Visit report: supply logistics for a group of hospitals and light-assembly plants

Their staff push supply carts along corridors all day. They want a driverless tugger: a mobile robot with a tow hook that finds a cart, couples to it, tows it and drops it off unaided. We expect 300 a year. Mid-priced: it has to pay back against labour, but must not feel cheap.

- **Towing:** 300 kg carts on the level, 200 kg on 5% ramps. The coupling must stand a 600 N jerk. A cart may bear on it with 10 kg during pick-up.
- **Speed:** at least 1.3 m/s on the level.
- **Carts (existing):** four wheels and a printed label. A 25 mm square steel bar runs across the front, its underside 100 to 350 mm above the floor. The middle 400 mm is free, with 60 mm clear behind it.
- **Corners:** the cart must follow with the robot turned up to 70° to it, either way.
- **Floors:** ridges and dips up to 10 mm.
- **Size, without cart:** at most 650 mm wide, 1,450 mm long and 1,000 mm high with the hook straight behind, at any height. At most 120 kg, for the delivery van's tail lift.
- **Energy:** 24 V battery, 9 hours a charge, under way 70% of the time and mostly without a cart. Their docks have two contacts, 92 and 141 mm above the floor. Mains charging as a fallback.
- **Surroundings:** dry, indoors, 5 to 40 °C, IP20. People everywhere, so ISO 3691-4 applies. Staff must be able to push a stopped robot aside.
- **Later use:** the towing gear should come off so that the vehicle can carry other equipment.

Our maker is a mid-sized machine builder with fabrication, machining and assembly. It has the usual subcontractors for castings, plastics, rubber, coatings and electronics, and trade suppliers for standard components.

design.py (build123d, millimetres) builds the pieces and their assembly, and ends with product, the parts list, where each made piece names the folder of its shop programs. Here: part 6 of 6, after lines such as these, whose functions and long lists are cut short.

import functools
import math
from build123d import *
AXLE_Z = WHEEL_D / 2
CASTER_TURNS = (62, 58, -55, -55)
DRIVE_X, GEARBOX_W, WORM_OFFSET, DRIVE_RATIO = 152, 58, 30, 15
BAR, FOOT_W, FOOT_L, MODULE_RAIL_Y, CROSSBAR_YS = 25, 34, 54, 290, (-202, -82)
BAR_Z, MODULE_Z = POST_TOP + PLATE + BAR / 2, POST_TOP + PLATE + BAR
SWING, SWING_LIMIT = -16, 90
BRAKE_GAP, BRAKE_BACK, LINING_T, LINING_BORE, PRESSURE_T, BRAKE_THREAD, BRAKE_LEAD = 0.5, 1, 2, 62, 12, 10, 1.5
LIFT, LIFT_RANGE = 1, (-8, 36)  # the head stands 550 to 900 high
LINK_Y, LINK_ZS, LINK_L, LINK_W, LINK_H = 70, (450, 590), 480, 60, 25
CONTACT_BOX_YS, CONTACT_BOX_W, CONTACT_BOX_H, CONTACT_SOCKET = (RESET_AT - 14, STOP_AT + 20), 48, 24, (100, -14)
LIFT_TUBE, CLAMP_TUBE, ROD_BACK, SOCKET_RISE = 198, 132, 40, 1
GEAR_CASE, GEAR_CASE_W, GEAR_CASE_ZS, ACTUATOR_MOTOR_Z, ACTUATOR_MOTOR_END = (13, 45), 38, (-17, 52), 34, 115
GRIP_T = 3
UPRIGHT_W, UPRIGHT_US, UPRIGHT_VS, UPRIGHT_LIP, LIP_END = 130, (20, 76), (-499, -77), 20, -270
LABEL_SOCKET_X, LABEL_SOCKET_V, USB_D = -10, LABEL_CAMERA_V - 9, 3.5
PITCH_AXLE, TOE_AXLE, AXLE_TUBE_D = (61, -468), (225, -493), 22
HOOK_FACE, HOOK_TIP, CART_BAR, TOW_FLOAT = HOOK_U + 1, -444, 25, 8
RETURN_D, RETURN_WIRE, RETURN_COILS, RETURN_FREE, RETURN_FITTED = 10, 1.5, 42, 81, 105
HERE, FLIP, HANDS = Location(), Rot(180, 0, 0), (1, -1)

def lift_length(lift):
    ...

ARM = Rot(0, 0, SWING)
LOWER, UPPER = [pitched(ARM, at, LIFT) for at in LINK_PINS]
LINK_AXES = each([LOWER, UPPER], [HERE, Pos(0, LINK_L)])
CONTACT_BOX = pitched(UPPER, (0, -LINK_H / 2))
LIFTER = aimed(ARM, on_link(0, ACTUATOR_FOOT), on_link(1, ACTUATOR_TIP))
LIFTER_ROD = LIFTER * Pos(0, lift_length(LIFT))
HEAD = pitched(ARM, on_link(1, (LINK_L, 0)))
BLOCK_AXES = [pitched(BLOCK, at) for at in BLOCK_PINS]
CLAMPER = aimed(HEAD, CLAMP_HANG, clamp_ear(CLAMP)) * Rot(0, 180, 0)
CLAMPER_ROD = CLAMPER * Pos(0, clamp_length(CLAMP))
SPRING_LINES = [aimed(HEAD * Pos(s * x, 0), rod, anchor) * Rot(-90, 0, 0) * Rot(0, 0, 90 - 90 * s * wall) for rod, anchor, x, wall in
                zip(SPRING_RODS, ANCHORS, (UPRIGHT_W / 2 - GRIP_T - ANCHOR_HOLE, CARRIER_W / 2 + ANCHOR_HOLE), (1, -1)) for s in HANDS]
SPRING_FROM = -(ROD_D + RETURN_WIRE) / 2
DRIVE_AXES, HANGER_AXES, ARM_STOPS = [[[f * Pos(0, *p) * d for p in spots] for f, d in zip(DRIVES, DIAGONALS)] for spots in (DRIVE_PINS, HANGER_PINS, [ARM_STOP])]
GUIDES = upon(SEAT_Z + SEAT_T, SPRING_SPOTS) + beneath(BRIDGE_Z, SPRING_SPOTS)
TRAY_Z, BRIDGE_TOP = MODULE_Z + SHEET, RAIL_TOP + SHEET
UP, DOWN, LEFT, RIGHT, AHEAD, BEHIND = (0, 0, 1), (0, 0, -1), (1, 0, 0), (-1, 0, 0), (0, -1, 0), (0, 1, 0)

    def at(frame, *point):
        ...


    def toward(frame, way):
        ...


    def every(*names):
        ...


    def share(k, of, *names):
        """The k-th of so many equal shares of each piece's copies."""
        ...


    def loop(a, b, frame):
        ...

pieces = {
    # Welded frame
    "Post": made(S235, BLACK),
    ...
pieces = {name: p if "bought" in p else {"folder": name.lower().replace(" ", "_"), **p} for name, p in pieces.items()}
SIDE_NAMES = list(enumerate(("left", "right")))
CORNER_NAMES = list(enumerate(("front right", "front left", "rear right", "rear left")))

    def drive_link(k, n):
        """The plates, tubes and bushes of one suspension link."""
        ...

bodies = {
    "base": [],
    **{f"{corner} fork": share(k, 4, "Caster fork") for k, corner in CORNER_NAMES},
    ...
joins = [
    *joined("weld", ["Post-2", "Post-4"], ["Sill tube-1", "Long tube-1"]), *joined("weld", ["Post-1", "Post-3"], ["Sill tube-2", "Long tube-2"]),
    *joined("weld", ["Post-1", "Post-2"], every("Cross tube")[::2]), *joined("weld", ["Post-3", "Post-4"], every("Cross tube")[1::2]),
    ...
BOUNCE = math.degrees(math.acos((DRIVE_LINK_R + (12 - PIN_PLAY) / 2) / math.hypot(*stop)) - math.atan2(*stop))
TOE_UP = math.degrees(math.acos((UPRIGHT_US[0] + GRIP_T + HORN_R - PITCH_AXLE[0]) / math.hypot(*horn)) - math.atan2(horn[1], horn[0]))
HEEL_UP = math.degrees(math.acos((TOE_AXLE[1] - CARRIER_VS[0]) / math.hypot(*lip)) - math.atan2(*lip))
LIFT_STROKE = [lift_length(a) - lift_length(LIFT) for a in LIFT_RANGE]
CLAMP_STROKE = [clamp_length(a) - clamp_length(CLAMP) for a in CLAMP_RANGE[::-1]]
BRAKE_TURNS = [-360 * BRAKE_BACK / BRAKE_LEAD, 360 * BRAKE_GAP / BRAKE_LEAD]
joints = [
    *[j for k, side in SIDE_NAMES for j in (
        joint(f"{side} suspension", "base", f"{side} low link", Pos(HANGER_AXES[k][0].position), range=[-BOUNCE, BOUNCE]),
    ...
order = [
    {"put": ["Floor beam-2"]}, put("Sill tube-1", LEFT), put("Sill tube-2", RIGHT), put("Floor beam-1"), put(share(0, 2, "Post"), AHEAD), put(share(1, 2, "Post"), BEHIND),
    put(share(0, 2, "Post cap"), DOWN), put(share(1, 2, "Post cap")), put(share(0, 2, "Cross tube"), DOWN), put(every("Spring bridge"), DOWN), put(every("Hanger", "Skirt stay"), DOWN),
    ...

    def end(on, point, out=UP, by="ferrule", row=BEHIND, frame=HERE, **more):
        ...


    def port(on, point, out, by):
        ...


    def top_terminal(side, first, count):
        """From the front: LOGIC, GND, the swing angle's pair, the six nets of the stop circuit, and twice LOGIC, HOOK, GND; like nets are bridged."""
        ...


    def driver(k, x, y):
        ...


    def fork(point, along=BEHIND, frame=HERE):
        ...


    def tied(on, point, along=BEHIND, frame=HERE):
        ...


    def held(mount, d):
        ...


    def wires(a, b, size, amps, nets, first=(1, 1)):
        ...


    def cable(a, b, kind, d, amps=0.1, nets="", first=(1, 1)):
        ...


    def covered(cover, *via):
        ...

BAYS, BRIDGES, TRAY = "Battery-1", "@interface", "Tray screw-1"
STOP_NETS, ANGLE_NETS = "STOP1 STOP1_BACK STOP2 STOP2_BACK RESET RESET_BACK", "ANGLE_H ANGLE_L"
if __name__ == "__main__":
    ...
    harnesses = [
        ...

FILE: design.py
        {"name": "Arm", "after": TRAY,
         "ends": {"lift out": driver(1, -12, 20), "clamp out": driver(1, 12, 20), "stop out": top_terminal(-1, 4, 6), "computer": port("Computer-2", (62, -150, TRAY_Z + 50), UP, "USB-C"),
                  "stop": end("Contact box-1", (CONTACT_BOX_W / 2 + SOCKET_RISE, *CONTACT_SOCKET), LEFT, "Micro-Fit 2x3", BEHIND, CONTACT_BOX),
                  "camera": end("Label camera-1", (LABEL_SOCKET_X, UPRIGHT_US[0] + GRIP_T, LABEL_SOCKET_V), AHEAD, "USB-C", LEFT, HEAD),
                  **{unit: end(f"{unit.title()} actuator-1", (0, GEAR_CASE[0] - SOCKET_RISE, ACTUATOR_MOTOR_Z), AHEAD, "Micro-Fit 2x3", LEFT, frame) for unit, frame in (("lift", LIFTER), ("clamp", CLAMPER))}},
         "holds": {"pedestal": fork((0, -140, 400), (0, -0.4, 1)), "crossbar": {"by": "Strain relief-1", **fork((0, CROSSBAR_YS[1] + BAR / 2 + 3, BAR_Z))},
                   "under": tied("Lower link-1", (0, 62, -LINK_H / 2 - 4), frame=LOWER), "over": tied("Lower link-1", (0, 70, LINK_H / 2 + 2), frame=LOWER),
                   "link": held("link 165", 7.7), "tip": held("link 378", 6), "web": held("web", 4), "box": held("stop", 4),
                   "lens": held("head camera", USB_D), "bar": held("head clamp", 4), "case": held("clamp", 4)},
         "runs": [["lift out", (-55, -140, 445), (-23, -146, 430), "pedestal"], ["clamp out", (-42, -135, 436), (-23, -142, 428), "pedestal"],
                  covered("sleeve", "stop out", (-95, -235, 478), (-55, -180, 450), (-23, -156, 430), "pedestal"), ["computer", (45, -150, 478), (23, -150, 432), "pedestal"],
                  covered("braid", "pedestal", "crossbar", (0, 0, 365), at(ARM, 0, 60, 388), "under", "link"),
                  covered("sleeve", "link", at(LOWER, -5, 140, 12), at(LOWER, -3, 165, 45), "lift"),
                  covered("sleeve", "link", at(LOWER, 5, 124, 19), "over", at(LOWER, 0, 16, 56), "box", at(CONTACT_BOX, 20, 86, -36), at(CONTACT_BOX, 46, 98, -28), "stop"),
                  covered("braid", "link", "tip"), ["tip", at(LOWER, -3, 406, 14), at(HEAD, -8, -48, -94), "lens", "camera"],
                  covered("sleeve", "tip", at(LOWER, 4, 408, 14), at(HEAD, 9, -46, -97), "bar", at(HEAD, 10, 22, -117), "web",
                          at(HEAD, 29, 34, -250), at(HEAD, 27, 72, -292), at(HEAD, 26, 102, -262), "case", at(CLAMPER, -16, -8, ACTUATOR_MOTOR_Z), "clamp")],
         "wires": [*[w for unit in ("lift", "clamp") for w in wires(f"{unit} out", unit, "0.5 mm2 flex", 2.5, f"{unit.upper()}_A {unit.upper()}_B")
                     + wires(f"{unit} out", unit, "AWG26 flex", 0.01, f"POT_5V {unit.upper()}_POT GND", (3, 3))], *wires("stop out", "stop", "AWG26 flex", 0.02, STOP_NETS)],
         "cables": [cable("computer", "camera", "USB robot cable", USB_D, 0.4)]},
    ]

    # Free lengths between ends and holds, in the order of each harness's runs
    CUT_LENGTHS = {
        "Battery": [54, 130, 100, 64, 100], "Battery data": [185], "Drive plus": [355], "Contactor link": [95], "Hook link": [48], "Drive feed": [235], "Drive return": [95],
        "Regulator feed": [90], "Regulator return": [145], "Cross feed": [105, 180, 95, 195, 145], "Charger": [80, 155, 140], "Charger lock": [215, 55], "Pad link": [70],
        "Mains": [120, 100], "Earth": [75], "Deck supply": [70, 90, 100, 95, 115, 110, 105, 130, 165, 140, 180, 145], "Power board": [175], "Safety supply": [167, 190, 130],
        "Brake release": [145, 97, 97, 145, 130, 132, 132, 140], "Converter": [110], "Computer supply": [115, 135], "Router supply": [65], "Interface supply": [265],
        "Coil 1": [55, 140, 65], "Coil 2": [55, 140, 65], "Speed signals": [52, 140, 210], "Left drive": [85, 105, 160, 57, 205, 73, 139, 385, 150, 130],
        "Right drive": [100, 95, 160, 57, 205, 450, 74, 140, 110, 195], "Front scanner": [245, 465, 135], "Rear scanner": [110], "Front scan data": [190],
        "Rear scan data": [210, 210, 210, 295], "Stop circuit": [53, 670], "Computer network": [130], "Safety network": [380], "Deck network": [155], "Interface USB": [135],
        "Controller USB": [130, 105], "Loudspeaker": [145], "Front camera": [80], "Front corner": [100, 60, 65, 105, 95, 65, 300, 55, 55, 55],
        "Rear corner": [95, 60, 105, 95, 65, 350, 55, 60, 55], "Skirt pads": [47, 47, 25], "Skirt sonars": [64, 130, 70, 26],
        "Front skirt": [150, 120, 130, 130, 135, 100, 165, 160, 90, 200, 45, 75], "Module network": [145], "Module stop circuit": [315], "Module supply": [310],
        "Module converter": [130], "Module computer": [295], "Driver 1 supply": [115], "Driver 2 supply": [125], "Driver bus": [90], "Driver USB": [215], "Top camera": [135],
        "Swing brake": [285], "Swing encoder": [150, 280], "Arm": [125, 90, 240, 155, 85, 245, 110, 138, 116, 150, 100, 218, 146, 15, 132, 98, 235, 75],
    }
    for harness in harnesses:
        lengths = iter(CUT_LENGTHS.get(harness["name"], ()))
        for run in harness["runs"]:
            via = run["via"] if isinstance(run, dict) else run
            via[:-1] = [item for stop in via[:-1] for item in ((stop, next(lengths, 0)) if isinstance(stop, str) else (stop,))]


    def rolled(mm):
        return {"roll": mm, **{f"{corner} caster": math.degrees(mm / AXLE_Z) for _, corner in CORNER_NAMES}}

    HOOK_POINT = at(HEAD, 0, HOOK_FACE, HOOK_TIP - 10)
    LEVEL, TOWING = [{"first pitch": a, "second pitch": a} for a in (0, math.degrees(math.asin(TOW_FLOAT / (TOE_AXLE[0] - PITCH_AXLE[0]))))]
    GRIP_LIFT = 20
    TOW_LIFT = math.degrees(math.asin(math.sin(math.radians(GRIP_LIFT)) - TOW_FLOAT / LINK_L))
    product = {
        "name": "Tugger mobile robot with tow hook",
        "yearly": 300,
        "pieces": pieces,
        "bodies": bodies,
        "joins": joins,
        "joints": joints,
        "stops": [*[{"joint": f"{side} suspension", "at": s * BOUNCE, "between": [drive_link(k, n)[0][0], share(k, 2, "Suspension pin")[-1]]} for k, side in SIDE_NAMES for n, s in enumerate((-1, 1))],
                  *[{"joint": "swing", "at": -s * SWING_LIMIT - SWING, "between": ["Root bracket-1", f"Swing buffer-{2 * k + 1}"]} for k, s in enumerate(HANDS)],
                  {"joint": "brake shoe", "at": -BRAKE_GAP, "between": ["Brake lining-1", "Brake disc-1"]},
                  {"joint": "brake shoe", "at": BRAKE_BACK, "between": ["Pressure plate-1", "Brake spindle-1"]},
                  *[{"joint": "first pitch", "at": a, "between": ["Left foot link-1", "Upright-1"]} for a in (0, TOE_UP)],
                  *[{"joint": "second pitch", "at": a, "between": ["Left carrier-1", "Left foot link-1"]} for a in (0, HEEL_UP)]],
        "loops": [*[loop(f"{side} drive", f"{side} high link", DRIVE_AXES[k][1]) for k, side in SIDE_NAMES],
                  loop("upright", "upper link", LINK_AXES[3]), loop("lift rod", "upper link", LIFTER_ROD),
                  loop("clamp jaws", "clamp link", BLOCK_AXES[1]), loop("clamp rod", "clamp lever", CLAMPER_ROD)],
        "couples": [*[{"follows": f"{side} rotor", "drive": f"{side} wheel", "ratio": DRIVE_RATIO, "between": share(k, 2, "Worm", "Worm wheel"), "unit": True} for k, side in SIDE_NAMES],
                    {"follows": "brake shoe", "drive": "swing brake", "ratio": -BRAKE_LEAD / 360, "between": ["Pressure plate-1", "Brake spindle-1"]}],
        "springs": [*[{"copy": f"Suspension spring-{k + 1}", "from": [f"{side} drive", at(GUIDES[k])], "to": ["base", at(GUIDES[k + 2])]} for k, side in SIDE_NAMES],
                    *[{"copy": f"Return spring-{k + 1}", "from": ["foot link", at(line, 0, 0, SPRING_FROM)], "to": [("upright", "carrier")[k // 2], at(line, 0, 0, SPRING_FROM + RETURN_FITTED)]}
                      for k, line in enumerate(SPRING_LINES)]],
        "rolls": {"along": AHEAD, "wheels": [[f"{side} wheel", f"Tyre-{k + 1}"] for k, side in SIDE_NAMES]},
        # Wheels: 0.68 N m at 13 A x 15 x 0.78, and 30 A at peak; 1.5 m/s is 1375 degrees a second. The other peaks are at the drivers' current limits.
        # Lift and clamp have no brake: their screws lock themselves
        "drives": [*[{"joint": f"{side} wheel", "by": share(k, 2, "Motor stator", "Motor rotor"), "rated": 8, "peak": 18, "speed": 1375, "brake": True} for k, side in SIDE_NAMES],
                   {"joint": "swing brake", "by": ["Brake gearhead-1", "Brake gear-1"], "rated": 2, "peak": 4, "speed": 360},
                   {"joint": "lift", "by": ["Lift actuator-1", "Lift rod-1"], "rated": 1500, "peak": 1800, "speed": 10, "brake": True},
                   {"joint": "clamp", "by": ["Clamp actuator-1", "Clamp rod-1"], "rated": 1500, "peak": 1800, "speed": 10, "brake": True}],
        # The 300 kg cart stands on its own wheels. The toe bears up under it with about 10 kg while it couples, at rest and with the arm braked straight.
        # In towing the carrier's 50 N ride on the cart instead, and the casters stay down to 80 degrees of swing and on a ramp at any grip height.
        # 200 kg on a 5% slope ask 206 N of the wheels, and 236 N at 0.1 m/s2; at a friction of 0.5 these slip at 270 N. The load on the toe plate is put on the hook beside it
        "tools": [{"on": "Hook-1", "at": HOOK_POINT, "payload_kg": 10}],
        "carries": [{"on": ["Hook-1"], "newtons": 206, "way": toward(HEAD, BEHIND)}],
        "harnesses": harnesses,
        "order": order,
        "show": [{"move": {"clamp": CLAMP_STROKE[0], "lift": LIFT_STROKE[0], "swing": -SWING, **LEVEL, **{f"{corner} swivel": -CASTER_TURNS[k] for k, corner in CORNER_NAMES}}, "seconds": 1},
                 {"move": {**rolled(-250), "swing brake": BRAKE_TURNS[1], **LEVEL}, "seconds": 1},
                 {"move": {"lift": lift_length(GRIP_LIFT) - lift_length(LIFT), **LEVEL}, "seconds": 1.2},
                 {"move": {"clamp": 0, "swing brake": 0, **LEVEL}, "seconds": 0.6},
                 {"move": {"lift": lift_length(TOW_LIFT) - lift_length(LIFT), **TOWING}, "seconds": 0.5},
                 {"move": {**rolled(200), "swing": 60, **TOWING}, "seconds": 1.4},
                 {"move": {**rolled(500), "swing": -30, **TOWING}, "seconds": 1.3}],
        "spec": {"size": [None, None, 670], "grams": 100000, "volts": 24, "watts": 105, "run_hours": 9, "ip": 20, "celsius": [5, 40],
                 "loads": [{"on": "Hook-1", "newtons": 600, "way": toward(HEAD, BEHIND), "at": HOOK_POINT},
                           *[{"on": jaw, "newtons": 300, "way": toward(HEAD, AHEAD)} for jaw in every("Clamp jaw")]]},
    }
